**Kick-off: battery-powered cleaning robot for solar panels**

Our dealers serve owners of large roof and ground arrays, who now wash panels with poles. They want a remote-controlled robot that drives on the modules and washes them with one powered brush head. We plan 300 a year.

**Work**
- Clean 1,200 m² an hour on straight runs, on rows tilted up to 15° and wet.
- Cross 35 mm steps between module frames and 150 mm gaps between tables, dragging a hose that pulls up to 50 N.
- Stop by itself at an edge, and when the radio link is lost.
- No metal may touch the glass.

**Supplies**
- Dealers' pumps give up to 60 bar and 10 l/min through a quick coupler.
- The chargers are 24 V. One charge must last 8 hours at an average of 150 W.
- Protection: IP65.

**Size**
- Two people lift it onto a row: at most 40 kg with battery.
- It must fit a van's bay: at most 1,350 mm wide and 1,100 mm long.
- Some rows have cables strung low above them: at most 220 mm high when driving or parked.
- The head must come off without tools.

**Service**
- Dealers work with hand tools. A worn brush should be changed in 20 minutes.

**Money**
- Cost price below €6,500, and all tooling together below €20,000.

**Making**
- We machine, weld and bend in house. Nearby we have foundries, plastic and rubber moulders, extruders, printing bureaus, coaters and electronics assemblers.

# The design

## What the glass and the slope demand

I budget 33.2 kg, or 326 N. On 15° the weight pulls back with 326 × sin 15° = 84 N. The hose adds 50 N, and the brush drags by up to 0.5 × 92 = 46 N: 180 N in all, or 90 N a track. Turning scrubs the belts sideways. At a friction of 0.8 that takes 0.8 × 326 × 0.4 / 4 = 26 N m, or 54 N a track at 481 mm between tracks. So each track needs about 144 N.

For the head's stops and pivots I allow 10 kg, with its centre 200 mm ahead of the pivot.

## Layouts weighed at the limits

| Question | Chosen | Rejected, and why |
|---|---|---|
| Running gear | Two belts, axles 400 mm apart | Wheels: even at 220 mm diameter, each sinks 30 mm into a 150 mm gap and loads the glass edge |
| Brush | One 140 mm roller | Four 300 mm discs: staggered to overlap by 20 mm they are 408 mm deep, and a 704 mm chassis leaves 396 |
| Brush drive | Gearmotor behind the roller, with a belt | In line: 104 mm of gearmotor outside the end plate widens the unbrushed strip there from 85 to over 150 mm |
| Head height | Adjustable stops between head and chassis | Resting on its bristles, the head drops at a row's end |
| Body | Bent sheet and sawn profile | Moulded shells: tools for a 1.2 m hood and a chassis would use up the tooling money |

## Tracks that hang from one plate

The belts are T10, 75 mm wide, with a ribbed soft rubber facing. Thirty teeth move the robot 300 mm a turn. A 3,000 r/min motor with a 40:1 gearbox gives 75 r/min, or 22.5 m/min.

- **Torque:** needed, 144 N × 0.048 m = 6.9 N m. Given, 0.38 × 40 × 0.82 = 12.5 N m.
- **Key:** on the 14 mm shaft it carries 12.5 / 0.007 = 1,790 N over 35 × 2 mm, or 26 MPa.
- **Bearings:** a hollow shaft on two 6805 bearings carries the pulley, so belt pull stays off the gearbox.

On each side, all wheels overhang from one 8 mm aluminium plate, which leaves the outer side open for changing a belt. At the set belt pull, the worst idler load is 400 N of belt pull combined with the whole weight: 516 N. At the 15 mm section, which has an M8 thread in it, 37.5 mm from the belt's middle, the stress is 516 × 37.5 / 304 = 64 MPa. But a step's edge tightens the belt: if it gives 8 mm midway to the first road wheel under half the weight, it pulls 163 × 67 / 16 = 683 N a run, which makes 168 MPa before any notch. Stainless steel 303 yields from about 205 MPa, so strength isn't shown: real pull and notch must be worked out, and the axle thickened if they ask for it. The plate is bolted to the rail beside both axles and in the middle, and to a block under the rail.

The idler slides 15 mm back to fit the belt. A jack screw then sets 200 N a run.

Left open, the outer side would let a 12 mm test finger into the belt's nips. A 4 mm acetal guard closes it, 6 mm from the belt. Two screws hold it on spacers to the cover's rests, and a belt change starts with them. The guard's lower edge is 9 mm above the glass, inside the belt's outline, so that the belt meets a step first.

The cover ends 6 mm from each beam, as a gap of 14 mm would let the finger in from above. From under a beam, the way round the pulley to the nearest rest, 4 mm above the belt, is 59 × 1.31 + 43 = 120 mm; the finger is 80 mm long.

## A head that follows steps but never falls

The head pivots 80 mm above the glass on two spring plungers. Pulling both, undoing the cable plug and hose coupler, and unhooking the hose's grip frees it. A half cup on each arm holds the head in line until the pins are in.

A pin in each arm lands on the chassis bracket 26 mm from the pivot. It bears 98 × 200 / 2 / 26 = 380 N. Clamped at 6 kN, with a friction of 0.15 on two faces, it slips at 1,800 N. Moving it in its slot sets the head from 3° up, for parking, to 3.5° down.

At the working 3° down, the roller, 212 mm ahead, is 11 mm into its bristles. The rear squeegee is pressed about 4.4 mm, and the front splash strip stays 1.5 mm clear.

Acetal skids under both ends meet a step before any metal does. At the lowest setting the nose is 42 mm above the glass, the slope is 18° and the sole clears by over 13 mm. The head can rise to 20° up.

## Brush and water

The brush turns at 200 r/min. It can't press harder than the head's weight allows: 98 × 200 / 212 = 92 N. At a friction of 0.5 and a 59 mm radius that needs 2.7 N m. The gearmotor gives 0.38 × 15 × 0.82 = 4.7 N m. The AT5 belt then pulls 210 N; set to 140 N a run, its slack side keeps 35 N.

As the brush wears, its bearings swing to a second or third hole, and the roller drops 5.8 or 11 mm. Nozzles and blades stay put.

Six nozzles use 6 × 1.2 = 7.2 l/min at 60 bar. Each 120° fan is still 214 mm wide at the lowest setting, against a pitch of 196 mm. In the 20 × 1 mm stainless tube the hoop stress is 6 × 9 / 1 = 54 MPa. A thimble strainer guards the nozzles, and plugs at both ends let the tube be flushed.

## Making 300 a year without moulds

The €20,000 for tooling decides most processes.

| Pieces | Material | Process | What it asks of the shape |
|---|---|---|---|
| Beams, rails, spine | 6063 profile | Saw, drill, tap; rails also milled | Straight; screw ports in the ends |
| Box, lid, hood, covers | 5052 sheet, 1.2 to 3 mm | Laser, bend, powder coat | Bend radius equal to thickness |
| Track plates; head's side plates | 6061, 8 mm | Laser, drill; the head's also pocketed | The head's: room for edge threads |
| Track pulleys | 6061 | Hob, turn, mill, hard anodise | Teeth run right through |
| Arms, brackets | 304 | Laser; most also bent | Holes near bends drilled later |
| Axles, roller stubs, stop pins | 303 | Turn; drive stub also milled | Round, not welded |
| Spray tube, plugs, bosses | 304 | Saw, turn, weld | Threads cut after welding |
| Road wheels, bushes; skids, track guards | Acetal | Turn; laser | Plain sections |
| Squeegees | EPDM | Cut from sheet | Flat strips |

Gearmotors, belts, bearings, brush sleeve, handles, drivers, battery, sensors and their enclosures are bought.

## Keeping water out and stopping at edges

A welded box holds the battery and electronics. Its lid squeezes a 6 mm sponge gasket by 1.8 mm. Each track gearbox enters through a grommet.

Four ultrasonic sensors look down from corner pods, 133 mm beyond the ends of the belts' flat run. An edge signal stops both tracks and leaves only the way back open. That would also halt the robot at every gap between tables, so a key held on the remote overrides it; once the key is let go, the edge stop works again. While it is held, a row's end doesn't stop the robot either, so the driver must first see that another table follows. This stays open: the buyer must say whether a key may suspend the edge stop; if not, a sensor must find the next table first. A lost link drops the contactor and applies both track brakes.

Sensor leads run inside beams and rails. One cable joins a sealed socket under the right rail to the brush motor. The supply hose's grip hooks into a plate on the spine, low and between the tracks, so a pull straight back barely steers the robot.

## Assembly and service

1. Weld and coat the box; fit the electronics.
2. Bolt on the rails, then the beams with their pods.
3. Build each track on its plate, push its gearmotor into the box and bolt the plate on. Add the pulleys, then the belt.
4. Fit covers, track guards, battery and lid.
5. Build the head on its spine and hang it on.

The brush slides off its core with only one end plate removed. Core, drive belt and gearmotor stay.

## Check against the brief

| Target | Verdict |
|---|---|
| 1,200 m²/h | Met: 1.075 m of bristles × 22.5 × 60 = 1,450 before overlap; passes may overlap by 1.075 − 1,200 / 1,350 = 0.186 m |
| 15°, wet, with hose | Torque met. Grip not shown: with 92 N on the brush, the belts need a friction of 180 / (315 − 92) = 0.81 on wet glass. To be measured; if it is less, the brush must press less |
| 35 mm step | To be tested. The belts meet it 8 mm before the box's bow |
| 150 mm gap | To be tested. The brush lands before the belts leave, but the chassis's own balance point must lie within 50 mm of the tracks' middle, which the piece weights have yet to show. A held key overrides the edge stop |
| Edge and link stop | Missed at a side edge, where a belt's edge leaves the glass before its sensor does. The stops at a row's end and on a lost link are to be tested, also driving aslant at a side edge once the sensors stand outside the belts. While the gap key is held, no edge stops the robot |
| No metal on glass | Met on flat glass, where the box clears by 16 mm. On a step's edge I estimate the belt gives 8 mm: to be tested. Skids need changing before 0.5 mm of wear bares their screws |
| 60 bar, 10 l/min | Flow met, 7.2 l/min; pressure to be tested |
| 24 V, 8 h at 150 W | Not shown: 24 × 50 / 150 = 8 h, with no reserve for cut-off, cold or ageing. A larger pack must be worked out, and matched to the dealers' chargers. Real draw to be tested |
| IP65 | To be tested |
| 40 kg | Not shown. The budget is 33.2 kg, but piece weights may bring it near 37 kg, so they must be added up and the robot weighed |
| 1,350 × 1,100 × 220 mm | Width and length met: 1,215 × 990. Height met on flat glass, 190 with the head parked; missed if a step swings the head up by more than 10°, as it stands about 258 high at its 20° stop. On a level chassis a 35 mm step lifts it by at most asin (35 / 212) = 9.5°, and the hood's crease, 262 mm ahead of the pivot and 94 above it, then stands 80 + 262 × sin 9.5° + 94 × cos 9.5° = 216 high. The stop stays at 20°, because stepping down tips the chassis by about asin (35 / 200) = 10° and the head must swing up further than that; the height while the chassis tips must be worked out, then shown by the step test; above 220, the hood must come down |
| Head off without tools | Met: plungers, plug, coupler and grip all open by hand |
| Brush in 20 minutes | To be tested |
| €6,500; €20,000 tooling | Not costed; parts, work and tools must be priced before release. Sheet, profile, stock enclosures and bought drives serve it |

The model still has all these weak spots:
- The bristles stop 85 mm short of the head's left end and 54 mm short of its right.
- The sensors stand 19 mm inside the belts' outer edges, so a sideways drift is seen late. Before release they must look down outside the belts, clear of the head's arms; how far out has to be worked out from drift and stopping distance.
- With the whole weight on a step's edge, I estimate 150 MPa in the track plate at the idler's slot. 6061-T6 yields at 276 MPa but endures only about 97 over a long life, so the plate's life, with the tightened belt, must be worked out and the slot's surroundings thickened if it is short. Then that needs a test.

design.py (build123d, millimetres) builds the pieces and their assembly, and ends with product, the parts list, where each made piece names the folder of its shop programs. Its other words: bodies: what moves as one, the first standing still; joins: how the copies of a body hold; joints: a tree, each at 0 in the pose drawn; stops: copies that meet at the end of a range; couples: gears, screws, belts and cables; rolls: how it runs on the floor; cables: drawn only; order: each copy with the way it comes from, and how far; show: about six seconds of the product at work; along: threaded on before the wire is fixed; yearly: how many are made in a year; spec: the ratings, loads, sizes and flows of such a product; drives: what moves each axis; tools: tool points with their payload. Part 1 of 4:

FILE: design.py
"""Tracked solar panel cleaning robot with one brush head. It travels along -y; its left side is +x."""
import math
from functools import cache

from build123d import *


SIDES = (1, -1)  # left, right
ENDS = (-1, 1)  # front, rear
PITCH = {3: 0.5, 4: 0.7, 5: 0.8, 6: 1, 8: 1.25}
CLEAR = {3: 3.4, 4: 4.5, 5: 5.5, 6: 6.6, 8: 9}
CLINCH = {3: (4.2, 6.3, 1.5), 5: (6.4, 8.7, 2), 6: (8.7, 11, 4)}  # hole, body, height
BEARING = {"6000": (10, 26, 8, 15.1), "6002": (15, 32, 9, 20.4), "6805": (25, 37, 7, 28.8)}  # bore, outside, width, inner ring; all are stainless, with two rubber seals
WASHER = {6: (6.4, 12, 1.6), 8: (8.4, 16, 1.6), "thick 6": (6.4, 17, 3), "thick 8": (8.4, 21, 4)}
SKIN, SHEET = 1.5, 2  # covers; box and brackets. Each bends at a radius of its thickness

# Frame: two beams and two rails of 20 x 40 profile; the beams have two slots in their inner face
FRAME_W, FRAME_Z = 600, 88
BAR_W, BAR_H, BAR_R = 20, 40, 2
BAR_WALL, PORT_D, PORT_RING, PORT_Z = 1.6, 5, 9, 10
BEAM_SLOT, SLOT_ROOM, SLOT_DEPTH, SLOT_WALL = 6, (9, 3.6), 5.5, 1.2  # its opening; behind the lips it is 9 wide to a depth of 3.6
BEAM_Y, RAIL_X = 280, 173
BRACKET_T, BRACKET_NOSE = 4, 352
BEAM_END = FRAME_W / 2 - BRACKET_T
RAIL_END, BEAM_FACE = BEAM_Y - BAR_W / 2, BEAM_Y + BAR_W / 2
FRAME_TOP, FRAME_LOW = FRAME_Z + BAR_H / 2, FRAME_Z - BAR_H / 2
SADDLE_SCREWS = (-30, -10, 10, 30)
SADDLE_L, SADDLE_H, SADDLE_BOLT_Y, SADDLE_BOLT_Z = 100, 20, 42, 56
BOX_BOLTS, TIE_BOLTS, LEAD_EXITS = (-148, 148), (-190, 238), (-208, 256)  # along the rails; a tie bolt holds the track plate by each axle
WIDE_HOLE = 6.8  # for M6: the rails are bolted to the welded box; the beams' sleeves then take up 0.8 more or less of its width
FITTED_HOLE = 6.1  # for M6: the brackets can't turn on their screws
MAST_XS, MAST_DECK_Y = (-73, 45), -257  # two holes in the beam's top and two in the deck take a hose mast, which isn't fitted

# Sensor pods: stock enclosures, which their supplier drills
POD_X, POD_W, POD_H, POD_L, POD_R = 259, 68, 40, 56, 4
POD_COVER_T, POD_PANEL, POD_SCREW = 6, (46, 20, 1), (29, 15)
POD_WALL, POD_DRAFT, POD_BOLT_X, POD_BOSS, POD_INSERT = 2.5, 0.5, 17, 7, 7
LEAD_HOLE, BUSH_HOLE, BUSH_BORE = 9, 8, 6.4
AERIAL, AERIAL_FROM, COAX_D, COAX_RISE = (30, 10, 1), 38, 1.2, 2.5  # under the front left pod's plastic roof; its coax runs above the sensor's lead
POD_PLATE = (48, 32, 3)
SENSOR, SENSOR_EYE, SENSOR_HOLES = (12, 23, 31), (10, 24), [(19, 4), (19, 27)]  # block sensor; its transducer: diameter, place; two M3 holes
SENSOR_FROM, SENSOR_FACE, SENSOR_TAIL = 19, -17, 5  # its face is 71 above the glass, so that a step of 40 is still outside its blind zone of 20

# Box and lid
BOX_X, BOX_FRONT = RAIL_X - BAR_W / 2, -229
BOX_NOSE, DECK_Z = 1 - RAIL_END, FRAME_TOP  # the deck lies flush with the rails, from the lid to the front beam
BOX_REAR, BOX_LOW, HEEL = 268, 16, 46  # bow and heel slope, so that the belts meet a step first
LID_TOP, LID_SKIRT, LID_X, LID_FRONT, LID_REAR = 146, 31, 166.5, -236, 290
GASKET_T, GASKET_W, SQUEEZE = 6, 11, 1.8  # soft closed-cell EPDM sponge, 20 kPa at this squeeze
MOTOR_HOLE, MOTOR_SQUEEZE, GROMMET_RIM = 60, 0.8, 2.5  # a grommet seals on each gearbox's barrel; its rim lies above the floor's seam
DRAIN_AT, DRAIN_D = (0, 200), 8  # a one-way valve in the floor, between the motors
LID_FLANGE, LID_FLANGE_X = 16, BOX_X - SHEET - 1  # at the rear, between the hinge's ears
BOX_TOP, FLOOR, BOX_IN = LID_TOP - SKIN - GASKET_T + SQUEEZE, BOX_LOW + SHEET, BOX_X - SHEET
HINGE_Y, HINGE_Z, EAR_R = 275, 128, 10
LATCH_X, LATCH_Z, LATCH_STROKE = 114, 124, 7
CATCH_Z = LATCH_Z - 0.4  # the gasket lifts each pin against the top of its socket
BUTTON_AT, BUTTON_D, BUTTON_L = (83, -246), 22, 37
AERIAL_SOCKET_AT, SMA_L = (-97, -252), 9  # SMA, for a long-range whip, which isn't fitted
SHELF_X, SHELF_FRONT, SHELF_REAR, SPACER_L = 146, -218, -112, 30
SHELF_TOP, SHELF_STUDS = FLOOR + SPACER_L + SHEET, [(s * 110, y) for s in SIDES for y in (-210, -120)]
PORT_AT = (-103, 37)  # head lead and breather in the sides
SOCKET_AT, SOCKET_SCREWS = (-176, -258, 53), (-238, -222)
SOCKET_TAIL, TIE_SCREW, TIE_X = 26, -172, -169.5  # the socket's moulded back, and the tie that carries its lead

# Electrics
BATTERY, BATTERY_PLUG = (250, 170, 85), (89, 96)
BATTERY_TOP = FLOOR + SKIN + BATTERY[2]
STRAP_T, STRAP_W, STRAP_X, PAD_T = 3, 30, 140, 3
STRAP_Z = BATTERY_TOP + PAD_T - 1
DRIVER_XS, DRIVER_Y, DRIVER_PITCH, DRIVER_TOP = (98, -98, 0), 128, 84, 35  # left, right, brush
MOTOR_PLUG, HALL_PLUG, PLUG_DEPTH, PLUG_ROW = (-9, 23, 8, 18), (13, 14, 4, 8), 6, 18  # in each driver: x, length, width, height
BOARD, BOARD_AT, BOARD_Z = (120, 80, 1.6), (-85, -165), SHELF_TOP + 8
BOARD_HOLES = [(x, y) for x in (-55, 55) for y in (-35, 35)]
BOARD_PLUGS = {"power": (53, 14), "contactor": (53, -1), "radio": (53, -15.75), "left driver": (-1, 33), "right driver": (-39, 33),
               "brush driver": (-20, 33), "left brake": (33, 33), "right brake": (19, 33), "front left": (34, -33),
               "rear left": (14, -33), "rear right": (-14, -33), "front right": (-34, -33)}
SHELF_UNITS = {"Receiver": (2, -178, 90, 56), "Contactor": (45, -182, 90, 42), "Fuse holder": (128, -168, 90, 58),
               "Control fuse": (100, -170, 90, 36), "Bus block": (62, -132, 0, 66)}  # x, y, turn, screw pitch
HARNESS_X, HARNESS_Y, HARNESS_Z = 145, 50, 91
REAR_LEAD_X = 146  # the rear sensors' leads pass between the strap's thumb screws and the box's sides

# Gearmotors: 60 mm square flange, four M5 on 70, pilot 50, shaft 14 with a 5 mm key
FLANGE, FLANGE_PCD, PILOT_D, PILOT_H, SHAFT_D, GEAR_D, KEY = 60, 70, 50, 3, 14, 52, 5
TRACK_KEY_L, BRUSH_KEY_L, KEY_FROM = 40, 25, 4  # each shaft ends 1 beyond its key; the track's long key bears 26 MPa rated, 51 peak
MOTOR_LEAD_R = 23  # flying leads leave the track motor's back beside the brake, and go through the box's wall ahead of it
TRACK_GEAR, TRACK_MOTOR, BRAKE_L, TRACK_RATIO = (17.4, 63), (52, 78), 24, 40  # flange and length; diameter and length
BRUSH_GEAR, BRUSH_MOTOR, BRUSH_RATIO = (10, 48), (57, 56), 15
MOTOR_RPM, MOTOR_NM, GEAR_YIELD = 3000, 0.38, 0.82
FLANGE_HOLES = [(a * FLANGE_PCD / 8 ** 0.5, b * FLANGE_PCD / 8 ** 0.5) for a in SIDES for b in SIDES]

# Tracks: T10-1100 belt, 75 wide, with a K6 guide rib, on 30 teeth
AXLE_Y, AXLE_Z = 200, 53
BELT_X, BELT_W, TRACK_PITCH, TRACK_TEETH, PULLEY_R = 203, 75, 10, 30, 46.8
T10_TOOTH, T10_GROOVE, RIB = (5.3, 3.5, 2.5), (5.6, 3.8, 2.55), (6, 4)  # root, tip, depth; width, height
TREAD = (4, 3)  # a groove across the rubber facing over each tooth: width, depth
PULLEY_OVER, RIM_R, HUB_R, WEB_T = 1, 41.5, 19.5, 12  # the pulleys stand beyond both edges of the belt
WEB_HOLE, WEB_PCD, WEB_COUNT = 16, 61, 6
INNER_X, INNER_T, PLATE_LOW = RAIL_X + BAR_W / 2, 8, 20  # only a guard closes the outer side; all wheels overhang from one inner plate
INNER_FACE, RIB_X = INNER_X + INNER_T, BELT_X + BELT_W / 2
HOUSING_D, HOUSING_T, HOUSING_TUBE, HUB_BEARING_AT, HUB_BOSS = 84, 5, 44, 3, (28.4, 2)
CAP_D, CAP_T, HUB_KEY_L, SHAFT_THREAD = 30, 4, 25, 14  # one screw in the gearbox's shaft holds cap, pulley and drive shaft; the length of its M5 thread
ROAD_YS, ROAD_D, ROAD_W = (-66, 18, 102), 50, 45
ROAD_Z, ROAD_X = AXLE_Z - PULLEY_R + T10_TOOTH[2] + ROAD_D / 2, RIB_X - ROAD_W / 2
IDLER_BACK, IDLER_TAKE_UP = 15, 5  # the belt's rib passes over the pulleys' teeth with the idler 12.6 back
IDLER_FOOT, ROAD_FOOT = (30, 10), (19, 5)  # each fixed axle stands on a wide foot: diameter, height
TENSION_Y, TENSION_BAR, TENSION_H, TENSION_SCREW, JACK_L = -131, 12, 30, 9, 70  # the jack screw pushes the idler axle's foot, and sets the belt to 200 N a run
COVER_X, COVER_W, COVER_T, COVER_TOP, COVER_CREASE, COVER_ENDS, COVER_SLOPE = 230, 90, 3, 121, 222, (-264, 264), 22
TRACK_GUARD_X, TRACK_GUARD_T, TRACK_GUARD_INSET, GUARD_SPACER = 284, 4, 9, (4.3, 7)  # 6 beside the belt, and 9 inside its outline, so that the belt meets a step first; spacer: bore, outside
HANDLE_PITCH, HANDLE_H, HANDLE_OVAL, HANDLE_BEND, HANDLE_SEAT, HANDLE_INSET = 192, 55, (26, 17), 20, 14.5, 4.5
HANGER_L, HANGER_H, HANGER_T, HANGER_W, HANGER_BOLT, REST_W = 55, 40, 8, 38, 10, 18
HANGER_YS = [e * HANDLE_PITCH / 2 for e in ENDS]
HANGER_BOLTS = [y + e * HANGER_BOLT for y in HANGER_YS for e in ENDS]
RAIL_BOLTS = (*HANGER_BOLTS, *BOX_BOLTS, *TIE_BOLTS)

# Head
HEAD_W, HEAD_H = 1215, 174
HOOD_REAR, HOOD_CREASE, HOOD_FRONT, HOOD_LOW = -432, -579, -636, 62
HOOD_T = 1.2
HOOD_KNEE = HEAD_H - (HOOD_CREASE - HOOD_FRONT)
TOP_SCREW_Y, FRONT_SCREW_XS, FRONT_SCREW_Z = -567, (-588, 0, 588), 75
PIVOT_Y, PIVOT_Z, PIN_D, PIN_STROKE, BUSH_D = -317, 80, 8, 10, 12
HEAD_UP, HEAD_PARKED, HEAD_WORK, HEAD_DOWN = 20, -3, 3, 3.5  # its lift; its drop on the stops at their first, usual and last setting
ARM_X, ARM_T, ARM_FOOT, ARM_BOLT, ARM_LOW = 305, 4, 36, 22, 43
BOSS_D, BOSS_L = 20, 12
CONE_D, CUP_D, CUP_L, CUP_WAY, SIDE_PLAY = 23, 26, 4.2, 150, 0.3  # a half cup on each boss lands on the bush's cone
STOP_R, STOP_ANGLE, SLEEVE_D, SLEEVE_L = 26, 186, 12, 9  # the angle is where a stop pin meets the bracket's lower jaw
JAW_LOW, JAW_HIGH, THROAT_R = 58, 97, 17  # the pin swings in a mouth of the bracket
ARM_HOLE, ARM_HOLE_D = (-351, 56), 10
SPINE_Y, SPINE_Z, SLOT_OPEN = -410, 66, 6.2  # 20 x 40 profile with 6 mm slots
SPINE_REAR, SPINE_FRONT, SPINE_TOP, SPINE_LOW = SPINE_Y + BAR_W / 2, SPINE_Y - BAR_W / 2, SPINE_Z + BAR_H / 2, SPINE_Z - BAR_H / 2
PLATE_T, END_X, DRIVE_X, POCKET_DEPTH, POCKET_R = 8, 597, 566, 5.5, 7
HEAD_HANDLE_X = 78
FLANGE_SCREWS, CLIP_SCREWS = (-570, -430, -290, -150), (90, 255, 420)
ROLLER_Y, ROLLER_D, ROLLER_ROWS, BRUSH_ENDS = -529, 140, 12, (-572, 541)
ROLLER_Z = ROLLER_D / 2
TUFTS, TUFT_TURN = 24, 6  # along a row; degrees from one to the next
CORE_D, CORE_WALL, STUB_PLUG, STUB_COLLAR, JOURNAL_D, CROSS_PIN = 32, 1.5, 48, 22, 15, (5, 12)  # pin: diameter, from the brush's end
STUB_FLOAT = 2  # from the idle stub's end to the end plate
CORE_SHORT = 18  # the core stops short of each end of the brush, so that pin and screw lie in the stubs' collars
STUB_PRESS, BRUSH_SLEEVE_R, BRUSH_SCREW_AT = 0.05, CORE_D / 2 + 5, 6  # the stubs are knurled and pressed in
BRUSH_BORE, BRUSH_GROWTH = CORE_D + 1, 10  # the sleeve slides over stock tube, and is free to grow with heat and water
UNIT_PITCH, UNIT_T, UNIT_BODY, UNIT_L = 53, 6.5, 13, 18.5  # KFL002 flange bearing
UNIT_TILTS = (10, 23, 36)  # each bearing swings about its rear screw to one of three holes; the belt's centres stay within 0.7
BRUSH_CENTRES, BELT_RISE, BRUSH_PITCH, BRUSH_TEETH, SMALL_R = 140, 20.5, 5, 28, 21.7  # AT5-420 belt
AT5_TOOTH, AT5_GROOVE, SMALL_X, SMALL_W = (3.6, 2.5, 1.2), (4, 2.7, 1.3), 576, 19
MOTOR_SLACK, MOTOR_TAKE_UP = 2, 1.5  # the gearmotor slides along the belt, which is set to 140 N a run
MOTOR_Y, MOTOR_Z = ROLLER_Y + BRUSH_CENTRES * math.cos(math.radians(BELT_RISE)), ROLLER_Z + BRUSH_CENTRES * math.sin(math.radians(BELT_RISE))
CASE_X, CASE_REAR, CASE_TOP, CASE_LOW, CASE_SCREWS = 458, -364, 153, 85, (-413, -383)
GUARD_REAR, GUARD_TOP, GUARD_GAP, GUARD_SCREWS = -368.5, 148.5, 26.5, (85, 135)
PILLARS = [(-450, 156), (-562, 156), (-588, 72)]
CHIN_Y, SKID_T, SKID_W, SKID_TAIL = -548, 6, 12, 55  # at the head's greatest drop a skid's nose is 42 above the glass and its sole 13
SKID_SCREWS, SKID_SINK = (25, 68, 40), 0.5  # two from the nose and one from the heel; their heads lie under the sole
BLADE_X, BLADE_LOW = 594.5, 18  # the front strip is a splash skirt: at work it is 1.5 above the glass
SKIRT_T, BLADE_T = 2, 3  # the thin skirt folds over a step; the rear blade wipes
CLAMP_W, CLAMP_T, ANGLE_LEG, ANGLE_T = 15, 3, 10, 2  # flat bar at the rear, angle at the front
REAR_BLADE_ENDS, REAR_BLADE_LOW, REAR_BLADE_SCREWS = (-596, 565), 1, (-575, -351, -127, 97, 321, 545)
SPRAY_Y, SPRAY_Z, SPRAY_D, SPRAY_WALL, SPRAY_CAP, NOZZLE_XS = -613, 112, 20, 1, 6, (-490, -294, -98, 98, 294, 490)
PORT_BOSS, PORT_COPE, PORT_BORE, PORT_THREAD = (15, 10), 3, 8.8, 7  # diameter and height; how far it wraps the tube; how far a fitting screws in
FLUSH_FROM = 21  # a flush port under each end of the tube
PORT_FACE = SPRAY_D / 2 + PORT_BOSS[1]
INLET_X, INLET_Z, G18, G14 = -50, 101, (9.7, 0.907), (13.2, 1.337)  # 1/8 and 1/4 pipe threads
INLET_SCREWS = [INLET_X + e * 18 for e in ENDS]
INLET_THREAD, ELBOW_AT, NIPPLE_TOP = 15, 26, 28  # from the hood's wall; above the inlet's axis
ELBOW_W, ANCHOR_T, ANCHOR_ENDS, ANCHOR_EYE = 15, 3, (-42, 26), (-29, 10)  # along x from the inlet; the eye's place and diameter
INLET_BORE, STRAINER, STRAINER_RIM = 8.5, (6, 24), (10, 1)  # diameter and length
INLET_SEAL, SEAL_ROOM = (7.5, 1.5), 1.2  # O-ring's bore and cord; its room between the strainer's rim and the elbow
LID_HEEL = Vector(LID_REAR - 2 * SKIN - HINGE_Y, LID_TOP - 2 * SKIN - HINGE_Z)  # from the hinge to the middle of the rear bend
LID_OPEN = round(math.degrees(math.atan2(LID_HEEL.Y, LID_HEEL.X) + math.asin((HINGE_Z - FRAME_TOP - 2 * SKIN) / LID_HEEL.length)), 1)

BASE = (Align.CENTER, Align.CENTER, Align.MIN)
HUNG = (Align.CENTER, Align.CENTER, Align.MAX)
X, Y, Z = Vector(1, 0, 0), Vector(0, 1, 0), Vector(0, 0, 1)


# ---------------------------------------------------------------- features

def polar(centre, r, degrees):
    return centre[0] + r * math.cos(math.radians(degrees)), centre[1] + r * math.sin(math.radians(degrees))


def blend(before, corner, after, r):
    """Start, middle and end of the arc of radius r that rounds a corner."""
    u, v = (before - corner).normalized(), (after - corner).normalized()
    half = math.radians(u.get_angle(v)) / 2
    return corner + u * (r / math.tan(half)), corner + (u + v).normalized() * (r / math.sin(half) - r), corner + v * (r / math.tan(half))


class Outline(BaseSketchObject):
    """A polygon of corners (x, y) or (x, y, radius)."""

    def __init__(self, corners, r=0, mode=Mode.ADD):
        points, arcs = [Vector(*c[:2]) for c in corners], []
        for k, c in enumerate(corners):
            radius = c[2] if len(c) > 2 else r
            arcs.append(blend(points[k - 1], points[k], points[(k + 1) % len(points)], radius) if radius else (points[k],))
        edges = []
        for arc, following in zip(arcs, arcs[1:] + arcs[:1]):
            edges += [Edge.make_three_point_arc(*arc)] if len(arc) > 1 else []
            edges += [Edge.make_line(arc[-1], following[0])] if (arc[-1] - following[0]).length > 1e-6 else []
        face = Face(Wire(edges))
        super().__init__(face if face.normal_at().Z > 0 else -face, mode=mode)


class Folded(Outline):
    """The section of a bent sheet: one face follows the path, and the metal lies to its left."""

    def __init__(self, path, t):
        points = [Vector(*p) for p in path]
        ways = [(b - a).normalized() for a, b in zip(points, points[1:])]
        near, far = [], []
        for p, u, v in zip(points, ways[:1] + ways, ways + ways[-1:]):
            q, turn = p + Z.cross(u + v) * (t / (1 + u.dot(v))), u.cross(v).Z
            radii = (0, 0) if abs(turn) < 1e-9 else (2 * t, t) if turn > 0 else (t, 2 * t)
            near.append((p.X, p.Y, radii[0]))
            far.append((q.X, q.Y, radii[1]))
        super().__init__(near + far[::-1])


def drilled(at, along, d, depth, **more):
    return {"at": tuple(at), "along": tuple(along), "d": d, "depth": depth, **more}


def tapped(at, along, size, length, through=False):
    depth = length if through else length + 3 * PITCH[size]
    return drilled(at, along, round(size - PITCH[size] + 0.01, 1), round(depth, 1), tap=size, tap_depth=length)


def sunk(at, along, size, depth):
    return drilled(at, along, CLEAR[size], depth, countersink=round(2.24 * size, 2))


def revolved(section):
    return Solid.revolve(Face(Wire.make_polygon([(r, 0, z) for r, z in section])), 360, Axis.Z)


class Holes(BasePartObject):
    """Drilled, reamed, tapped and countersunk holes from a table; a blind one ends in the drill's point."""

    def __init__(self, table):
        tools = []
        for h in table:
            r, depth = h.get("ream", h["d"]) / 2, h["depth"]
            side = [(r, 0), (r, depth)]
            if "tap" in h:
                side = [(h["tap"] / 2, 0), (h["tap"] / 2, h["tap_depth"])] + [(r, h["tap_depth"]), (r, depth)] * (depth > h["tap_depth"])
            if "countersink" in h:
                side = [(h["countersink"] / 2, 0), (r, h["countersink"] / 2 - r), (r, depth)]
            tools.append(Plane(h["at"], z_dir=h["along"]).location * revolved([(0, 0), *side, (0, depth + 0.6 * r)]))
        super().__init__(Compound(tools), mode=Mode.SUBTRACT)


def stepped(z, *steps, edge=0.5, bore=False):
    """The (radius, z) line of a shaft, or of a bore, from steps (diameter, length); every outer corner has a lead-in."""
    way, line = -1 if bore else 1, []
    for k, (d, length) in enumerate(steps):
        r = d / 2
        free = [not 0 <= j < len(steps) or way * (d - steps[j][0]) > 2 * edge for j in (k - 1, k + 1)]
        line += [(r - way * edge, z), (r, z + edge)] if free[0] else [(r, z)]
        z += length
        line += [(r, z - edge), (r - way * edge, z)] if free[1] else [(r, z)]
    return line


class Turned(BasePartObject):
    """A round body between an outer and an inner (radius, z) line."""

    def __init__(self, outer, inner=None, mode=Mode.ADD):
        inner = inner or [(0, outer[0][1]), (0, outer[-1][1])]
        super().__init__(revolved(outer + inner[::-1]), mode=mode)


class Hexagon(BasePartObject):
    """A chamfered hexagon, af across its flats, from z0 to z1."""

    def __init__(self, af, z0, z1, mode=Mode.ADD):
        r = af / 3 ** 0.5
        prism = Solid.extrude(Face(Wire.make_polygon([(*polar((0, 0), r, 60 * k), z0) for k in range(6)])), (0, 0, z1 - z0))
        if mode == Mode.ADD:
            e = 0.05 * af
            prism = prism.intersect(revolved([(0, z0), (af / 2 - 0.05, z0), (r + 0.05, z0 + e), (r + 0.05, z1 - e), (af / 2 - 0.05, z1), (0, z1)])).solids()[0]
        super().__init__(prism, mode=mode)


def pulley_teeth(count, r, groove):
    """The outline of a bought timing pulley, with a groove on +x."""
    top, floor, depth = groove
    corners = [(math.sqrt(r * r - top * top / 4), -top / 2), (r - depth, -floor / 2), (r - depth, floor / 2), (math.sqrt(r * r - top * top / 4), top / 2)]
    return [tuple(Vector(*c).rotate(Axis.Z, 360 * k / count))[:2] for k in range(count) for c in corners]


def belt_teeth(centres, pitch, count, r):
    """Where a belt's teeth stand on two like pulleys on the x axis; each place's +y points outward."""
    half = [Location((centres / 2 - k * pitch, r)) for k in range(round(centres / pitch))]
    half += [Pos(-centres / 2, 0) * Rot(Z=360 * k / count) * Pos(0, r) for k in range(count // 2)]
    return half + [Rot(Z=180) * p for p in half]


# ---------------------------------------------------------------- frame

def bar_outline():
    return [(a * BAR_W / 2, b * BAR_H / 2, BAR_R) for a, b in ((1, 1), (-1, 1), (-1, -1), (1, -1))]


def bar_voids():
    """The three hollows of the 20 x 40 profile, between its walls and its two screw ports."""
    x, z, web = BAR_W / 2 - BAR_WALL, BAR_H / 2 - BAR_WALL, BAR_WALL / 2
    start = math.degrees(math.asin(2 * web / PORT_RING))
    ring = [polar((0, 0), PORT_RING / 2, start + (180 - 2 * start) * k / 8) for k in range(9)]
    outer = [(x, z), (x, PORT_Z + web), *[(u, PORT_Z + v) for u, v in ring], (-x, PORT_Z + web), (-x, z)]
    inner = [(x, PORT_Z - web), *[(u, PORT_Z - v) for u, v in ring], (-x, PORT_Z - web)]
    return [outer, [(-u, -v) for u, v in outer], inner + [(-u, -v) for u, v in inner]]


def slot_line(grow):
    """Behind the lips of the beam's upper slot, from its lower side round to its upper one; grow gives the wall round it."""
    (wide, deep), face = SLOT_ROOM, BAR_W / 2
    half = [(face - BAR_WALL, wide / 2 + grow), (face - deep - grow / 2, wide / 2 + grow), (face - SLOT_DEPTH - grow, wide / 2 - SLOT_DEPTH + deep + grow / 2)]
    return [(u, PORT_Z - v) for u, v in half] + [(u, PORT_Z + v) for u, v in half[::-1]]


def beam_outline():
    lips = [(BAR_W / 2, PORT_Z - BEAM_SLOT / 2), (BAR_W / 2 - BAR_WALL, PORT_Z - BEAM_SLOT / 2)]
    slot = lips + slot_line(0) + [(u, 2 * PORT_Z - v) for u, v in lips[::-1]]
    return bar_outline() + [(u, -v) for u, v in slot[::-1]] + slot


def beam_voids():
    """As the rail's, but each slot's wall takes the place of a web."""
    x, z, wall = BAR_W / 2 - BAR_WALL, BAR_H / 2 - BAR_WALL, slot_line(SLOT_WALL)
    ring = [(u, v) for u, v in bar_voids()[0][2:-1] if u < wall[3][0] - 1]
    upper = [*wall[:2:-1], *ring]
    lower = [(u, 2 * PORT_Z - v) for u, v in upper]
    outer = [(x, z), *upper, (-x, z)]
    return [outer, [(u, -v) for u, v in outer[::-1]], lower + [(u, -v) for u, v in lower[::-1]]]


def port_threads(x0, x1, size=6):
    return [tapped((x, 0, s * PORT_Z), X * way, size, 24) for x, way in ((x0, 1), (x1, -1)) for s in SIDES]


def make_bar(half, outline, voids):
    with BuildPart() as bar:
        with BuildSketch(Plane.YZ):
            Outline(outline)
            for void in voids:
                Outline(void, mode=Mode.SUBTRACT)
            with Locations((0, PORT_Z), (0, -PORT_Z)):
                Circle(PORT_D / 2, mode=Mode.SUBTRACT)
        extrude(amount=half, both=True)
    return bar.part


FRAME_HOLE, FRAME_SLEEVE_L, SEAT_D, SADDLE_SLEEVE_L = 9, BAR_W - 0.05, 10, BAR_H - BAR_WALL  # sleeves keep the screws from crushing the profile
BEAM_HOLES = (port_threads(-BEAM_END, BEAM_END)
              + [drilled((s * RAIL_X, -BAR_W / 2, e * PORT_Z), Y, FRAME_HOLE, BAR_W) for s in SIDES for e in ENDS]
              + [drilled((s * POD_X + e * POD_BOLT_X, -BAR_W / 2, 0), Y, CLEAR[4], 3) for s in SIDES for e in ENDS]
              + [drilled((s * POD_X + e * POD_BOLT_X, BAR_W / 2, 0), -Y, BUSH_HOLE, 3) for s in SIDES for e in ENDS]  # the pod's screws go in here
              + [drilled((s * POD_X, -BAR_W / 2, 0), Y, LEAD_HOLE, 3) for s in SIDES]  # sensor lead in
              + [drilled((s * RAIL_X, BAR_W / 2, 0), -Y, BUSH_HOLE, 3) for s in SIDES]  # and on into the rail
              + [tapped((x, 0, BAR_H / 2), -Z, 5, 16) for x in MAST_XS])
FRAME_SLEEVE = (stepped(0, (FRAME_HOLE - 0.2, FRAME_SLEEVE_L), edge=0.3), stepped(0, (CLEAR[6], FRAME_SLEEVE_L), edge=0.1, bore=True))
SADDLE_SLEEVE = (stepped(0, (SEAT_D - 0.1, SADDLE_SLEEVE_L), edge=0.3), stepped(0, (6, SADDLE_SLEEVE_L), edge=0.3, bore=True))
RAIL_HOLES = (port_threads(-RAIL_END, RAIL_END)
              + [drilled((y, -BAR_W / 2, 0), Y, WIDE_HOLE, BAR_W) for y in RAIL_BOLTS]
              + [drilled((y, -BAR_W / 2, 0), Y, LEAD_HOLE + 2, BAR_W) for y in LEAD_EXITS]
              + [drilled((y, 0, BAR_H / 2), -Z, CLEAR[4], 4, countersink=8.96) for y in SADDLE_SCREWS]
              + [drilled((y, 0, -BAR_H / 2), Z, 2.8, 16) for y in (*SOCKET_SCREWS, TIE_SCREW)])
RAIL_NOTCH = (FLANGE + 2, AXLE_Z + MOTOR_HOLE / 2 + GROMMET_RIM + 0.5 - FRAME_LOW)  # room for the gearbox's flange and grommet


@cache
def make_beam():
    with BuildPart() as beam:
        add(make_bar(BEAM_END, beam_outline(), beam_voids()))
        Holes(BEAM_HOLES)
    return beam.part


@cache
def make_rail():
    with BuildPart() as rail:
        add(make_bar(RAIL_END, bar_outline(), bar_voids()))
        with Locations((AXLE_Y, 0, -BAR_H / 2)):
            Box(RAIL_NOTCH[0], BAR_W, RAIL_NOTCH[1], align=BASE, mode=Mode.SUBTRACT)
        with Locations([(y, 0, -BAR_H / 2) for y in SADDLE_SCREWS]):
            Cylinder(SEAT_D / 2, SADDLE_SLEEVE_L, align=BASE, mode=Mode.SUBTRACT)
        Holes(RAIL_HOLES)
    return rail.part


SADDLE_HOLES = ([tapped((0, y, 0), -Z, 4, 12) for y in SADDLE_SCREWS]
                + [tapped((BAR_W / 2, e * SADDLE_BOLT_Y, SADDLE_BOLT_Z - FRAME_LOW), -X, 6, BAR_W, True) for e in ENDS])


@cache
def make_saddle():
    """Hangs under the rail and takes the track plate's lower bolts."""
    with BuildPart() as saddle:
        Box(BAR_W, SADDLE_L, SADDLE_H, align=HUNG)
        Holes(SADDLE_HOLES)
    return saddle.part


PIVOT = (PIVOT_Y, PIVOT_Z)
STOP_MID = (HEAD_PARKED + HEAD_DOWN) / 2
STOP_CHORD = STOP_R * math.cos(math.radians(HEAD_DOWN - STOP_MID))  # from the pivot to the arm's slot
STOP_SLOT, STOP_WAY = polar(PIVOT, STOP_CHORD, STOP_ANGLE - STOP_MID), STOP_ANGLE - STOP_MID - 90


def stop_setting(drop):
    """How far from the middle of its slot a down stop stands, for the head to drop so many degrees."""
    return STOP_CHORD * math.tan(math.radians(drop - STOP_MID))


STOP_AT = polar(STOP_SLOT, stop_setting(HEAD_WORK), STOP_WAY)
BRACKET_HOLES = ([drilled((BRACKET_T, *PIVOT), -X, BUSH_D - 0.3, BRACKET_T, ream=BUSH_D)]
                 + [drilled((BRACKET_T, -BEAM_Y, FRAME_Z + e * PORT_Z), -X, FITTED_HOLE, BRACKET_T) for e in ENDS])


@cache
def make_head_bracket():
    """Carries the head's pivot bush; the lower jaw of its mouth is the head's down stop."""
    jaw = STOP_ANGLE + math.degrees(math.asin(SLEEVE_D / 2 / STOP_R))
    root, toe = polar(PIVOT, THROAT_R, jaw), polar(PIVOT, (PIVOT_Y + BRACKET_NOSE) / -math.cos(math.radians(jaw)), jaw)
    with BuildPart() as bracket:
        with BuildSketch(Plane.YZ):
            Outline([(-RAIL_END, FRAME_LOW), (-RAIL_END, FRAME_TOP), (-BRACKET_NOSE, FRAME_TOP, 6), (-BRACKET_NOSE, JAW_HIGH), (root[0], JAW_HIGH, 4),
                     (*root, 3), toe, (-BRACKET_NOSE, JAW_LOW, 6), (PIVOT_Y - 8, JAW_LOW, 12), (-BEAM_FACE - 8, FRAME_LOW, 8)], r=2)
        extrude(amount=BRACKET_T)
        Holes(BRACKET_HOLES)
    return bracket.part


BUSH_FLANGE, CONE_LAND = ARM_X - FRAME_W / 2 - SIDE_PLAY, 0.5  # the cone leads the arm in from 4 aside
BUSH_L, BUSH_GROOVE = BRACKET_T + 1.6, (BUSH_D / 2 + 0.02, -BRACKET_T - 0.1, 0)  # the rim beyond the groove snaps over the bracket
PIVOT_BUSH = (stepped(-BUSH_L, (BUSH_D + 0.6, BUSH_L))[:-2] + [(BUSH_D / 2 + 0.3, 0), (CONE_D / 2, 0), (CONE_D / 2, CONE_LAND), (CONE_D / 2 + CONE_LAND - BUSH_FLANGE, BUSH_FLANGE)],
              stepped(-BUSH_L, (PIN_D + 0.1, BUSH_L + BUSH_FLANGE), edge=1, bore=True))
STOP_SLEEVE = (stepped(0, (SLEEVE_D, SLEEVE_L), edge=0.3), stepped(0, (6.2, SLEEVE_L), edge=0.3, bore=True))
STOP_PIN, STOP_PIN_HOLES = STOP_SLEEVE[:1], [tapped((0, 0, SLEEVE_L), -Z, 6, SLEEVE_L, True)]


def make_round(lines, holes=(), groove=None):
    with BuildPart() as piece:
        Turned(*lines)
        if groove:
            (r, z0, z1), outside = groove, max(p[0] for p in lines[0]) + 1
            Turned([(outside, z0), (outside, z1)], [(r, z0), (r, z1)], mode=Mode.SUBTRACT)
        if holes:
            Holes(holes)
    return piece.part


@cache
def make_frame_sleeve():
    return make_round(FRAME_SLEEVE)


@cache
def make_saddle_sleeve():
    return make_round(SADDLE_SLEEVE)


@cache
def make_pivot_bush():
    return make_round(PIVOT_BUSH, groove=BUSH_GROOVE)


@cache
def make_stop_sleeve():
    return make_round(STOP_SLEEVE)


@cache
def make_stop_pin():
    return make_round(STOP_PIN, STOP_PIN_HOLES)


# The pod's back lies on z = 0, its mouth looks along +z and its sensor along -y.
POD_SCREWS = [(a * POD_SCREW[0], b * POD_SCREW[1]) for a in SIDES for b in SIDES]
SENSOR_SCREWS = [(SENSOR_FACE + y, SENSOR_FROM + z) for y, z in SENSOR_HOLES]
POD_HOLES = ([drilled((0, -POD_H / 2, SENSOR_FROM + SENSOR_EYE[1]), Y, SENSOR_EYE[0] + 4, POD_WALL + 1), drilled((0, 0, 0), Z, LEAD_HOLE + 1, POD_WALL)]
             + [drilled((e * POD_BOLT_X, 0, 0), Z, CLEAR[4], POD_WALL) for e in ENDS])
POD_INSERTS = [drilled((*p, POD_L), -Z, 3, POD_INSERT) for p in POD_SCREWS]  # M3


def pod_hollow():
    """The inside of pod and cover, between the four screw bosses."""
    x, y = POD_W / 2 - POD_WALL, POD_H / 2 - POD_WALL
    u, v = POD_SCREW[0] - POD_BOSS / 2, POD_SCREW[1] - POD_BOSS / 2
    quarter = [(x, v, 1.5), (u, v, POD_BOSS / 2), (u, y, 1.5)]
    half = quarter + [(-a, b, r) for a, b, r in quarter[::-1]]
    return half + [(-a, -b, r) for a, b, r in half]


@cache
def make_pod():
    with BuildPart() as pod:
        with BuildSketch(Plane.XY.offset(POD_L)):
            RectangleRounded(POD_W, POD_H, POD_R)
        extrude(amount=-POD_L, taper=POD_DRAFT)
        with BuildSketch(Plane.XY.offset(POD_L)):
            Outline(pod_hollow())
        extrude(amount=POD_WALL - POD_L, taper=POD_DRAFT, mode=Mode.SUBTRACT)
        fillet(pod.edges().filter_by_position(Axis.Z, POD_WALL - 0.1, POD_WALL + 0.1), 0.8)
        Holes(POD_HOLES + POD_INSERTS)
    return pod.part


@cache
def make_pod_plate():
    """Spreads the nuts' load over the pod's back wall."""
    with BuildPart() as plate:
        with BuildSketch():
            RectangleRounded(*POD_PLATE[:2], 5)
            Circle(LEAD_HOLE / 2 + 0.3, mode=Mode.SUBTRACT)  # passes the bush's barb
            with GridLocations(2 * POD_BOLT_X, 0, 2, 1):
                Circle(CLEAR[4] / 2, mode=Mode.SUBTRACT)
        extrude(amount=POD_PLATE[2])
    return plate.part


POD_NUT_Z = POD_WALL + POD_PLATE[2]
SENSOR_BRACKET_HOLES = [tapped((SENSOR[0] / 2, *p), X, 3, SHEET, True) for p in SENSOR_SCREWS]


@cache
def make_sensor_bracket():
    """Stands under one of the pod's nuts, and holds the sensor over the hole in the pod's floor."""
    with BuildPart() as bracket:
        with BuildSketch(Plane.XZ):
            Folded([(SENSOR[0] / 2, SENSOR_FROM + SENSOR[2] + 1), (SENSOR[0] / 2, POD_NUT_Z), (POD_PLATE[0] / 2, POD_NUT_Z)], SHEET)
        extrude(amount=7, both=True)
        Holes(SENSOR_BRACKET_HOLES + [drilled((POD_BOLT_X, 0, POD_NUT_Z), Z, CLEAR[4], SHEET)])
    return bracket.part


POD_SEAT = POD_COVER_T - 2.5  # where the cover's screws bear
POD_COVER_HOLLOW = POD_COVER_T - POD_PANEL[2] - 2


@cache
def make_pod_cover():
    with BuildPart() as cover:
        with BuildSketch():
            RectangleRounded(POD_W, POD_H, POD_R)
        extrude(amount=POD_COVER_T, taper=1)
        with BuildSketch():
            Outline(pod_hollow())
        extrude(amount=POD_COVER_HOLLOW, taper=1, mode=Mode.SUBTRACT)
        fillet(cover.edges().filter_by_position(Axis.Z, POD_COVER_HOLLOW - 0.1, POD_COVER_HOLLOW + 0.1), 0.8)
        with BuildSketch(Plane.XY.offset(POD_COVER_T)):
            RectangleRounded(*POD_PANEL[:2], 2)
        extrude(amount=-POD_PANEL[2], mode=Mode.SUBTRACT)
        with Locations(POD_SCREWS):
            Turned([(1.6, 0), (1.7, POD_SEAT), (3, POD_SEAT), (3.1, POD_COVER_T)], mode=Mode.SUBTRACT)
    return cover.part


SOCKET_HOLES = [drilled((SOCKET_AT[0] + RAIL_X, *SOCKET_AT[1:]), Y, 16.2, SHEET)]


@cache
def make_socket_bracket():
    """Holds the head's socket under the right rail."""
    x, y, z = SOCKET_AT
    with BuildPart() as bracket:
        with BuildSketch(Plane.YZ):
            Folded([(SOCKET_SCREWS[1] + 7, FRAME_LOW), (y, FRAME_LOW), (y, z)], SHEET)
        extrude(amount=9, both=True)
        with BuildSketch(Plane.XZ.offset(-y)):
            Outline([(9, z + 11, 0), (2 * (x + RAIL_X) - 9, z + 11), (2 * (x + RAIL_X) - 9, z - 11), (9, z - 11)], r=3)
        extrude(amount=-SHEET)
        Holes(SOCKET_HOLES + [drilled((0, v, FRAME_LOW), -Z, 3.8, SHEET) for v in SOCKET_SCREWS])
    return bracket.part


# ---------------------------------------------------------------- box and lid

DRIVER_STUDS = [(x + e * DRIVER_PITCH / 2, DRIVER_Y) for x in DRIVER_XS for e in ENDS]
HULL = [(BOX_NOSE, BOX_LOW + HEEL), (BOX_NOSE + HEEL, BOX_LOW), (BOX_REAR - HEEL, BOX_LOW), (BOX_REAR, BOX_LOW + HEEL)]


@cache
def make_box_tray():
    """Bow, floor and rear wall; the two sides and the deck are welded to its edges."""
    with BuildPart() as tray:
        with BuildSketch(Plane.YZ):
            Folded([(BOX_NOSE, DECK_Z - SHEET), *HULL, (BOX_REAR, BOX_TOP)], SHEET)
        extrude(amount=BOX_IN, both=True)
        Holes([drilled((*p, BOX_LOW), Z, 4, SHEET) for p in DRIVER_STUDS + SHELF_STUDS] + [drilled((*DRAIN_AT, BOX_LOW), Z, DRAIN_D, SHEET)])
    return tray.part


DECK_NUTS = [(x, MAST_DECK_Y) for x in MAST_XS]
BUTTON_HOLE = [drilled((*BUTTON_AT, DECK_Z), -Z, BUTTON_D + 0.5, SHEET)]


@cache
def make_deck():
    """Closes the box between front beam and lid, and carries button and aerial socket. Its rear edge stands up to the lid's gasket, and takes the latches."""
    with BuildPart() as deck:
        with BuildSketch(Plane.YZ):
            Folded([(BOX_FRONT, BOX_TOP), (BOX_FRONT, DECK_Z), (BOX_NOSE, DECK_Z)], SHEET)
        extrude(amount=BOX_IN, both=True)
        with BuildSketch(Plane.XZ.offset(-BOX_FRONT)):
            with Locations([(s * LATCH_X, CATCH_Z) for s in SIDES]):
                Circle(4.6)
        extrude(amount=-SHEET, mode=Mode.SUBTRACT)
        with BuildSketch(Plane.XY.offset(DECK_Z)):
            with Locations(DECK_NUTS):
                Circle(CLINCH[6][0] / 2)
            with Locations(AERIAL_SOCKET_AT):
                Circle(3.3)
        extrude(amount=-SHEET, mode=Mode.SUBTRACT)
        Holes(BUTTON_HOLE)
    return deck.part


@cache
def make_box_side():
    ear = HINGE_Y + EAR_R
    with BuildPart() as side:
        with BuildSketch(Plane.YZ):
            Outline([(BOX_FRONT, BOX_TOP), (BOX_FRONT, DECK_Z, SHEET), (BOX_NOSE, DECK_Z), *[(*p, 2 * SHEET) for p in HULL],
                     (BOX_REAR, HINGE_Z - EAR_R, 1), (ear, HINGE_Z - EAR_R, EAR_R), (ear, HINGE_Z + EAR_R, EAR_R), (BOX_REAR, HINGE_Z + EAR_R, 1), (BOX_REAR, BOX_TOP)])
            for places, d in (([(y, FRAME_Z) for y in RAIL_BOLTS], CLINCH[6][0]), ([(HINGE_Y, HINGE_Z)], CLINCH[5][0]),
                              ([(y, FRAME_Z) for y in LEAD_EXITS], LEAD_HOLE), ([PORT_AT], 12.2), ([(AXLE_Y, AXLE_Z)], MOTOR_HOLE)):
                with Locations(places):
                    Circle(d / 2, mode=Mode.SUBTRACT)
        extrude(amount=SHEET / 2, both=True)
    return side.part


LATCH_SOCKET = (stepped(0, (9, SHEET), (13, 9), edge=0.3),)
LATCH_SOCKET_HOLES = [drilled((0, 0, 0), Z, 6, 7.5, countersink=7.4)]


@cache
def make_latch_socket():
    """Blind, so that the box stays sealed."""
    return make_round(LATCH_SOCKET, LATCH_SOCKET_HOLES)


@cache
def make_battery_tray():
    """Two cheeks take the strap's screws, and two lips keep the battery from sliding."""
    x, y, top = BATTERY[0] / 2 + 2 * SKIN + 0.5, BATTERY[1] / 2 + 2 * SKIN + 0.5, STRAP_Z - FLOOR
    with BuildPart() as tray:
        with BuildSketch(Plane.XZ):
            Folded([(-STRAP_X - 9, top - SKIN), (-x, top - SKIN), (-x, 0), (x, 0), (x, top - SKIN), (STRAP_X + 9, top - SKIN)], SKIN)
        extrude(amount=20, both=True)
        with BuildSketch(Plane.YZ):
            Folded([(-y, 18), (-y, 0), (y, 0), (y, 18)], SKIN)
        extrude(amount=x - 14, both=True)
        with BuildSketch():
            with GridLocations(112, 0, 2, 1):
                RectangleRounded(84, 120, 12)
        extrude(amount=SKIN, mode=Mode.SUBTRACT)
        Holes([drilled((s * STRAP_X, 0, top), -Z, CLINCH[5][0], SKIN) for s in SIDES])
    return tray.part


@cache
def make_battery_strap():
    with BuildPart() as strap:
        with BuildSketch():
            RectangleRounded(2 * STRAP_X + 18, STRAP_W, 5)
            with GridLocations(2 * STRAP_X, 0, 2, 1):
                Circle(CLEAR[5] / 2, mode=Mode.SUBTRACT)
        extrude(amount=STRAP_T)
    return strap.part


@cache
def make_strap_pad():
    with BuildPart() as pad:
        with BuildSketch():
            RectangleRounded(BATTERY[0] - 30, STRAP_W - 4, 3)
        extrude(amount=PAD_T)
    return pad.part


UNIT_SCREWS = [polar((x, y), e * pitch / 2, turn) for x, y, turn, pitch in SHELF_UNITS.values() for e in ENDS]
BOARD_POSTS = [(BOARD_AT[0] + x, BOARD_AT[1] + y) for x, y in BOARD_HOLES]


@cache
def make_shelf():
    """Carries the controller and the switchgear, on four spacers above the floor."""
    with BuildPart() as shelf:
        with BuildSketch(Plane.XY.offset(SHELF_TOP)):
            Outline([(-SHELF_X, SHELF_FRONT), (SHELF_X, SHELF_FRONT), (SHELF_X, SHELF_REAR), (-SHELF_X, SHELF_REAR)], r=4)
        extrude(amount=-SHEET)
        Holes([drilled((*p, SHELF_TOP), -Z, CLINCH[3][0], SHEET) for p in BOARD_POSTS + UNIT_SCREWS] + [drilled((*p, SHELF_TOP), -Z, 5, SHEET) for p in SHELF_STUDS])
    return shelf.part


@cache
def make_controller_board():
    with BuildPart() as board:
        with BuildSketch():
            RectangleRounded(*BOARD[:2], 3)
            with Locations(BOARD_HOLES):
                Circle(1.6, mode=Mode.SUBTRACT)
        extrude(amount=BOARD[2])
    return board.part

@cache
def make_lid():
    """Folded down on all four sides, so that it squeezes its gasket all round. Open, its rear bend rests on the rear beam."""
    low, flat, fold = LID_TOP - LID_SKIRT, LID_X - 2 * SKIN, LID_TOP - 2 * SKIN
    with BuildPart() as lid:
        with BuildSketch(Plane.XZ.offset(2 * SKIN - LID_REAR)):
            Folded([(LID_X, fold - 1), (LID_X, LID_TOP), (-LID_X, LID_TOP), (-LID_X, fold - 1)], SKIN)
        extrude(amount=LID_REAR - LID_FRONT - 4 * SKIN)
        with BuildSketch(Plane.YZ):
            Folded([(LID_REAR, fold - 1), (LID_REAR, LID_TOP), (LID_FRONT, LID_TOP), (LID_FRONT, fold - 1)], SKIN)
        extrude(amount=flat, both=True)
        with BuildSketch(Plane.XZ.offset(-LID_REAR)):
            Outline([(-LID_FLANGE_X, LID_TOP - LID_FLANGE, 2), (LID_FLANGE_X, LID_TOP - LID_FLANGE, 2), (LID_FLANGE_X, fold), (-LID_FLANGE_X, fold)])
        extrude(amount=SKIN)
        with BuildSketch(Plane.XZ.offset(-LID_FRONT)):
            Outline([(-LID_X, low, 1), (LID_X, low, 1), (LID_X, fold), (-LID_X, fold)])
            with Locations([(s * LATCH_X, LATCH_Z) for s in SIDES]):
                Circle(4.1, mode=Mode.SUBTRACT)
        extrude(amount=-SKIN)
        with BuildSketch(Plane.YZ.offset(LID_X - SKIN), Plane.YZ.offset(-LID_X)):
            Outline([(LID_FRONT + SKIN + 0.2, fold), (LID_FRONT + SKIN + 0.2, low), (LID_REAR - 3, low, 12), (LID_REAR, fold - 1), (LID_REAR, fold)])
            with Locations((HINGE_Y, HINGE_Z)):
                Circle(4.15, mode=Mode.SUBTRACT)
        extrude(amount=SKIN)
    return lid.part


@cache
def make_lid_gasket():
    x, front, rear = LID_X - 2 * SKIN, BOX_FRONT - 3, BOX_REAR + 3
    with BuildPart() as gasket:
        with BuildSketch():
            with Locations((0, (front + rear) / 2)):
                RectangleRounded(2 * x, rear - front, 2)
                RectangleRounded(2 * (x - GASKET_W), rear - front - 2 * GASKET_W, 4, mode=Mode.SUBTRACT)
        extrude(amount=GASKET_T)
    return gasket.part


LID_PIVOT_L = LID_X - BOX_X + 0.6
LID_PIVOT = (stepped(0, (8, LID_PIVOT_L), (12, 1.5), edge=0.3), stepped(0, (5.2, LID_PIVOT_L + 1.5), edge=0.2, bore=True))


@cache
def make_lid_pivot():
    return make_round(LID_PIVOT)


# ---------------------------------------------------------------- tracks

IDLER_SLOT = ((-AXLE_Y + (IDLER_BACK - IDLER_TAKE_UP) / 2, AXLE_Z), IDLER_BACK + IDLER_TAKE_UP + 8.4, 8.4)
ROADS = [(y, ROAD_Z) for y in ROAD_YS]
TENSION_BOLTS = [(TENSION_Y, AXLE_Z + e * TENSION_SCREW) for e in ENDS]
SADDLE_BOLTS = [(e * SADDLE_BOLT_Y, SADDLE_BOLT_Z) for e in ENDS]
INNER_PLATE_HOLES = [drilled((INNER_T / 2, *p), -X, CLEAR[size], INNER_T)
                     for size, places in ((6, ROADS + SADDLE_BOLTS + [(y, FRAME_Z) for y in (*HANGER_BOLTS, *TIE_BOLTS)]),
                                          (5, TENSION_BOLTS + [(AXLE_Y + a, AXLE_Z + b) for a, b in FLANGE_HOLES])) for p in places]


@cache
def make_inner_plate():
    """Bolted to the rail in the middle and beside each axle, so that the rail takes the belt's overhung pull; the cover's rests stand in its two notches."""
    nose, tail, top, notch = -AXLE_Y - 26, TIE_BOLTS[1] + 11, FRAME_TOP - 8, FRAME_LOW + 6
    near, far = BOX_BOLTS[1] - REST_W, BOX_BOLTS[1] + REST_W
    with BuildPart() as plate:
        with BuildSketch(Plane.YZ):
            Outline([(nose, AXLE_Z - 20, 16), (TENSION_Y, AXLE_Z - 20, 20), (ROAD_YS[0] - 20, PLATE_LOW, 20), (AXLE_Y + 34, PLATE_LOW, 9),
                     (tail, FRAME_LOW, 20), (tail, top), (far, top), (far, notch), (near, notch), (near, top),
                     (-near, top), (-near, notch), (-far, notch), (-far, top), (TIE_BOLTS[0] - 12, top), (nose, AXLE_Z + 16, 14)], r=6)
            with Locations(IDLER_SLOT[0]):
                SlotOverall(*IDLER_SLOT[1:], mode=Mode.SUBTRACT)
            with Locations((0, 80)):
                SlotOverall(124, 22, mode=Mode.SUBTRACT)
            with Locations((-96, 58), (88, 60), (138, 46)):
                SlotOverall(44, 24, mode=Mode.SUBTRACT)
            with Locations((AXLE_Y, AXLE_Z)):
                Circle(PILOT_D / 2, mode=Mode.SUBTRACT)
        extrude(amount=INNER_T / 2, both=True)
        Holes(INNER_PLATE_HOLES)
    return plate.part


# A pulley's z = 0 is the belt's inner edge.
PULLEY_ENDS, PULLEY_W = (-PULLEY_OVER, BELT_W + PULLEY_OVER), BELT_W + 2 * PULLEY_OVER
PULLEY_RIM, PULLEY_POCKET = stepped(-PULLEY_OVER, (2 * PULLEY_R, PULLEY_W)), (PULLEY_W - WEB_T) / 2
PULLEY_GROOVE = (PULLEY_R - RIB[1] - 0.6, BELT_W / 2 - RIB[0] / 2 - 0.5, BELT_W / 2 + RIB[0] / 2 + 0.5)
WEB_HOLES = [drilled((*polar((0, 0), WEB_PCD / 2, 360 * (k + 0.5) / WEB_COUNT), PULLEY_ENDS[1] - PULLEY_POCKET), -Z, WEB_HOLE, WEB_T) for k in range(WEB_COUNT)]


def make_toothed_wheel(inner_hub):
    """What both track pulleys share: hub, web and rim, the groove for the belt's rib, and the teeth, whose flanks are drawn straight"""
    top, floor, depth = T10_GROOVE
    r, z0, z1 = PULLEY_GROOVE
    tip = math.sqrt(PULLEY_R ** 2 - top ** 2 / 4)
    with BuildPart() as wheel:
        Turned(PULLEY_RIM)
        Turned([(PULLEY_R + 1, z0), (PULLEY_R + 1, z1)], [(r, z0), (r, z1)], mode=Mode.SUBTRACT)
        for z, hub in ((PULLEY_ENDS[0], inner_hub), (PULLEY_ENDS[1] - PULLEY_POCKET, HUB_R)):
            with BuildSketch(Plane.XY.offset(z)):
                Circle(RIM_R)
                Circle(hub, mode=Mode.SUBTRACT)
            extrude(amount=PULLEY_POCKET, mode=Mode.SUBTRACT)
        Holes(WEB_HOLES)
        with BuildSketch(Plane.XY.offset(PULLEY_ENDS[0])):
            with PolarLocations(0, TRACK_TEETH):
                Outline([(tip, -top / 2), (PULLEY_R + 1, 0), (tip, top / 2), (PULLEY_R - depth, floor / 2), (PULLEY_R - depth, -floor / 2)])
        extrude(amount=PULLEY_W, mode=Mode.SUBTRACT)
    return wheel.part


# Of each bearing only the ring that turns is pressed, to a shoulder; the other slides, so that no press goes through the balls.
# The hollow drive shaft runs on two bearings in a housing that reaches into the pulley, so that the belt's pull stays off the gearbox.
# It slides in with both its bearings, stops on the shoulder of the gearbox's shaft, and leaves END_FLOAT to the housing's shoulder.
END_FLOAT, DRAW = 0.8, 0.3  # shaft and axles are short by DRAW, so that their screws clamp hub, inner rings and spacers
SEAT_6805, SEAT_6002, SEAT_6000 = [(BEARING[name][1] - tight, BEARING[name][2]) for name, tight in (("6805", -0.02), ("6002", 0.02), ("6000", 0.09))]
PULLEY_SEAT, HUB_D, HUB_FROM = (SEAT_6002[0], SEAT_6002[1] + PULLEY_OVER), BEARING["6805"][0], PULLEY_ENDS[0] + PULLEY_POCKET - HUB_BOSS[1]
HUB_X, HUB_END, SHAFT_X = BELT_X + HUB_FROM, BELT_X + PULLEY_ENDS[1], INNER_X + PILOT_H
HUB_BEARING_XS, HOUSING_L = (INNER_FACE + HUB_BEARING_AT, HUB_X - SEAT_6805[1]), HUB_X - INNER_FACE
DRIVE_BORE = stepped(HUB_FROM, (HUB_D, PULLEY_ENDS[1] - HUB_FROM), bore=True)
DRIVE_RECESS = [(HUB_BOSS[0] / 2 + 2, PULLEY_ENDS[0]), (HUB_BOSS[0] / 2 + 2, HUB_FROM)]
IDLER_BORE = stepped(-PULLEY_OVER, PULLEY_SEAT, (28, BELT_W - 2 * SEAT_6002[1]), PULLEY_SEAT, bore=True)
KEYWAY_TO, HUB_KEYWAY_TO = SHAFT_D / 2 + 2.3, HUB_D / 2 + 2.3
DRIVE_SHAFT_L, SHAFT_SEAT = HUB_END - DRAW - SHAFT_X, KEY_FROM + TRACK_KEY_L + 1 - PILOT_H
DRIVE_JOURNALS = stepped(0, (HUB_D + 0.01, HUB_BEARING_XS[0] + SEAT_6805[1] - SHAFT_X), (28, HUB_BEARING_XS[1] - HUB_BEARING_XS[0] - SEAT_6805[1]), (HUB_D + 0.01, SEAT_6805[1]))
DRIVE_SHAFT = (DRIVE_JOURNALS[:-1] + stepped(HUB_X - SHAFT_X, (HUB_D - 0.03, HUB_END - DRAW - HUB_X))[1:],
               stepped(0, (SHAFT_D, SHAFT_SEAT), (SHAFT_D + 1, DRIVE_SHAFT_L - SHAFT_SEAT), bore=True))
HUB_KEY_AT = (HUB_X + HUB_END) / 2 - SHAFT_X
HUB_CAP = (stepped(0, (CAP_D, CAP_T)), stepped(0, (CLEAR[5], CAP_T), edge=0.3, bore=True))


@cache
def make_drive_pulley():
    with BuildPart() as pulley:
        add(make_toothed_wheel(HUB_BOSS[0] / 2))
        Turned(DRIVE_RECESS, mode=Mode.SUBTRACT)
        Turned(DRIVE_BORE, mode=Mode.SUBTRACT)
        with Locations((HUB_KEYWAY_TO / 2, 0, HUB_FROM)):
            Box(HUB_KEYWAY_TO, KEY, PULLEY_ENDS[1] - HUB_FROM, align=BASE, mode=Mode.SUBTRACT)
    return pulley.part


@cache
def make_drive_shaft():
    """Keyed to the gearbox's shaft on +x, and to the pulley on -x."""
    with BuildPart() as shaft:
        Turned(*DRIVE_SHAFT)
        with Locations((KEYWAY_TO / 2, 0)):
            Box(KEYWAY_TO, KEY, DRIVE_SHAFT_L, align=BASE, mode=Mode.SUBTRACT)
        with BuildSketch(Plane.YZ.offset(-HUB_D / 2)):
            with Locations((0, HUB_KEY_AT)):
                SlotOverall(HUB_KEY_L, KEY, rotation=90)
        extrude(amount=3, mode=Mode.SUBTRACT)
    return shaft.part


@cache
def make_hub_cap():
    return make_round(HUB_CAP)


@cache
def make_idler():
    with BuildPart() as idler:
        add(make_toothed_wheel(HUB_R))
        Turned(IDLER_BORE, mode=Mode.SUBTRACT)
    return idler.part


HOUSING = (stepped(-2.5, (PILOT_D - 0.03, 2.5), (HOUSING_D, HOUSING_T), (HOUSING_TUBE, HOUSING_L - HOUSING_T)),
           stepped(-2.5, (33, HUB_BEARING_AT + 2.5 - END_FLOAT), (SEAT_6805[0], HOUSING_L - HUB_BEARING_AT + END_FLOAT), bore=True))
HOUSING_HOLES = [drilled((*p, HOUSING_T), -Z, CLEAR[5], HOUSING_T) for p in FLANGE_HOLES]
BELT_OUT, ROAD_OUT = BELT_X + BELT_W, ROAD_X + ROAD_W
IDLER_AXLE_L, ROAD_AXLE_L = BELT_OUT - DRAW - INNER_FACE, ROAD_OUT - DRAW - INNER_FACE
IDLER_AXLE = (stepped(0, IDLER_FOOT, (19, BELT_X - INNER_FACE - IDLER_FOOT[1]), (14.98, BELT_W - DRAW)),)
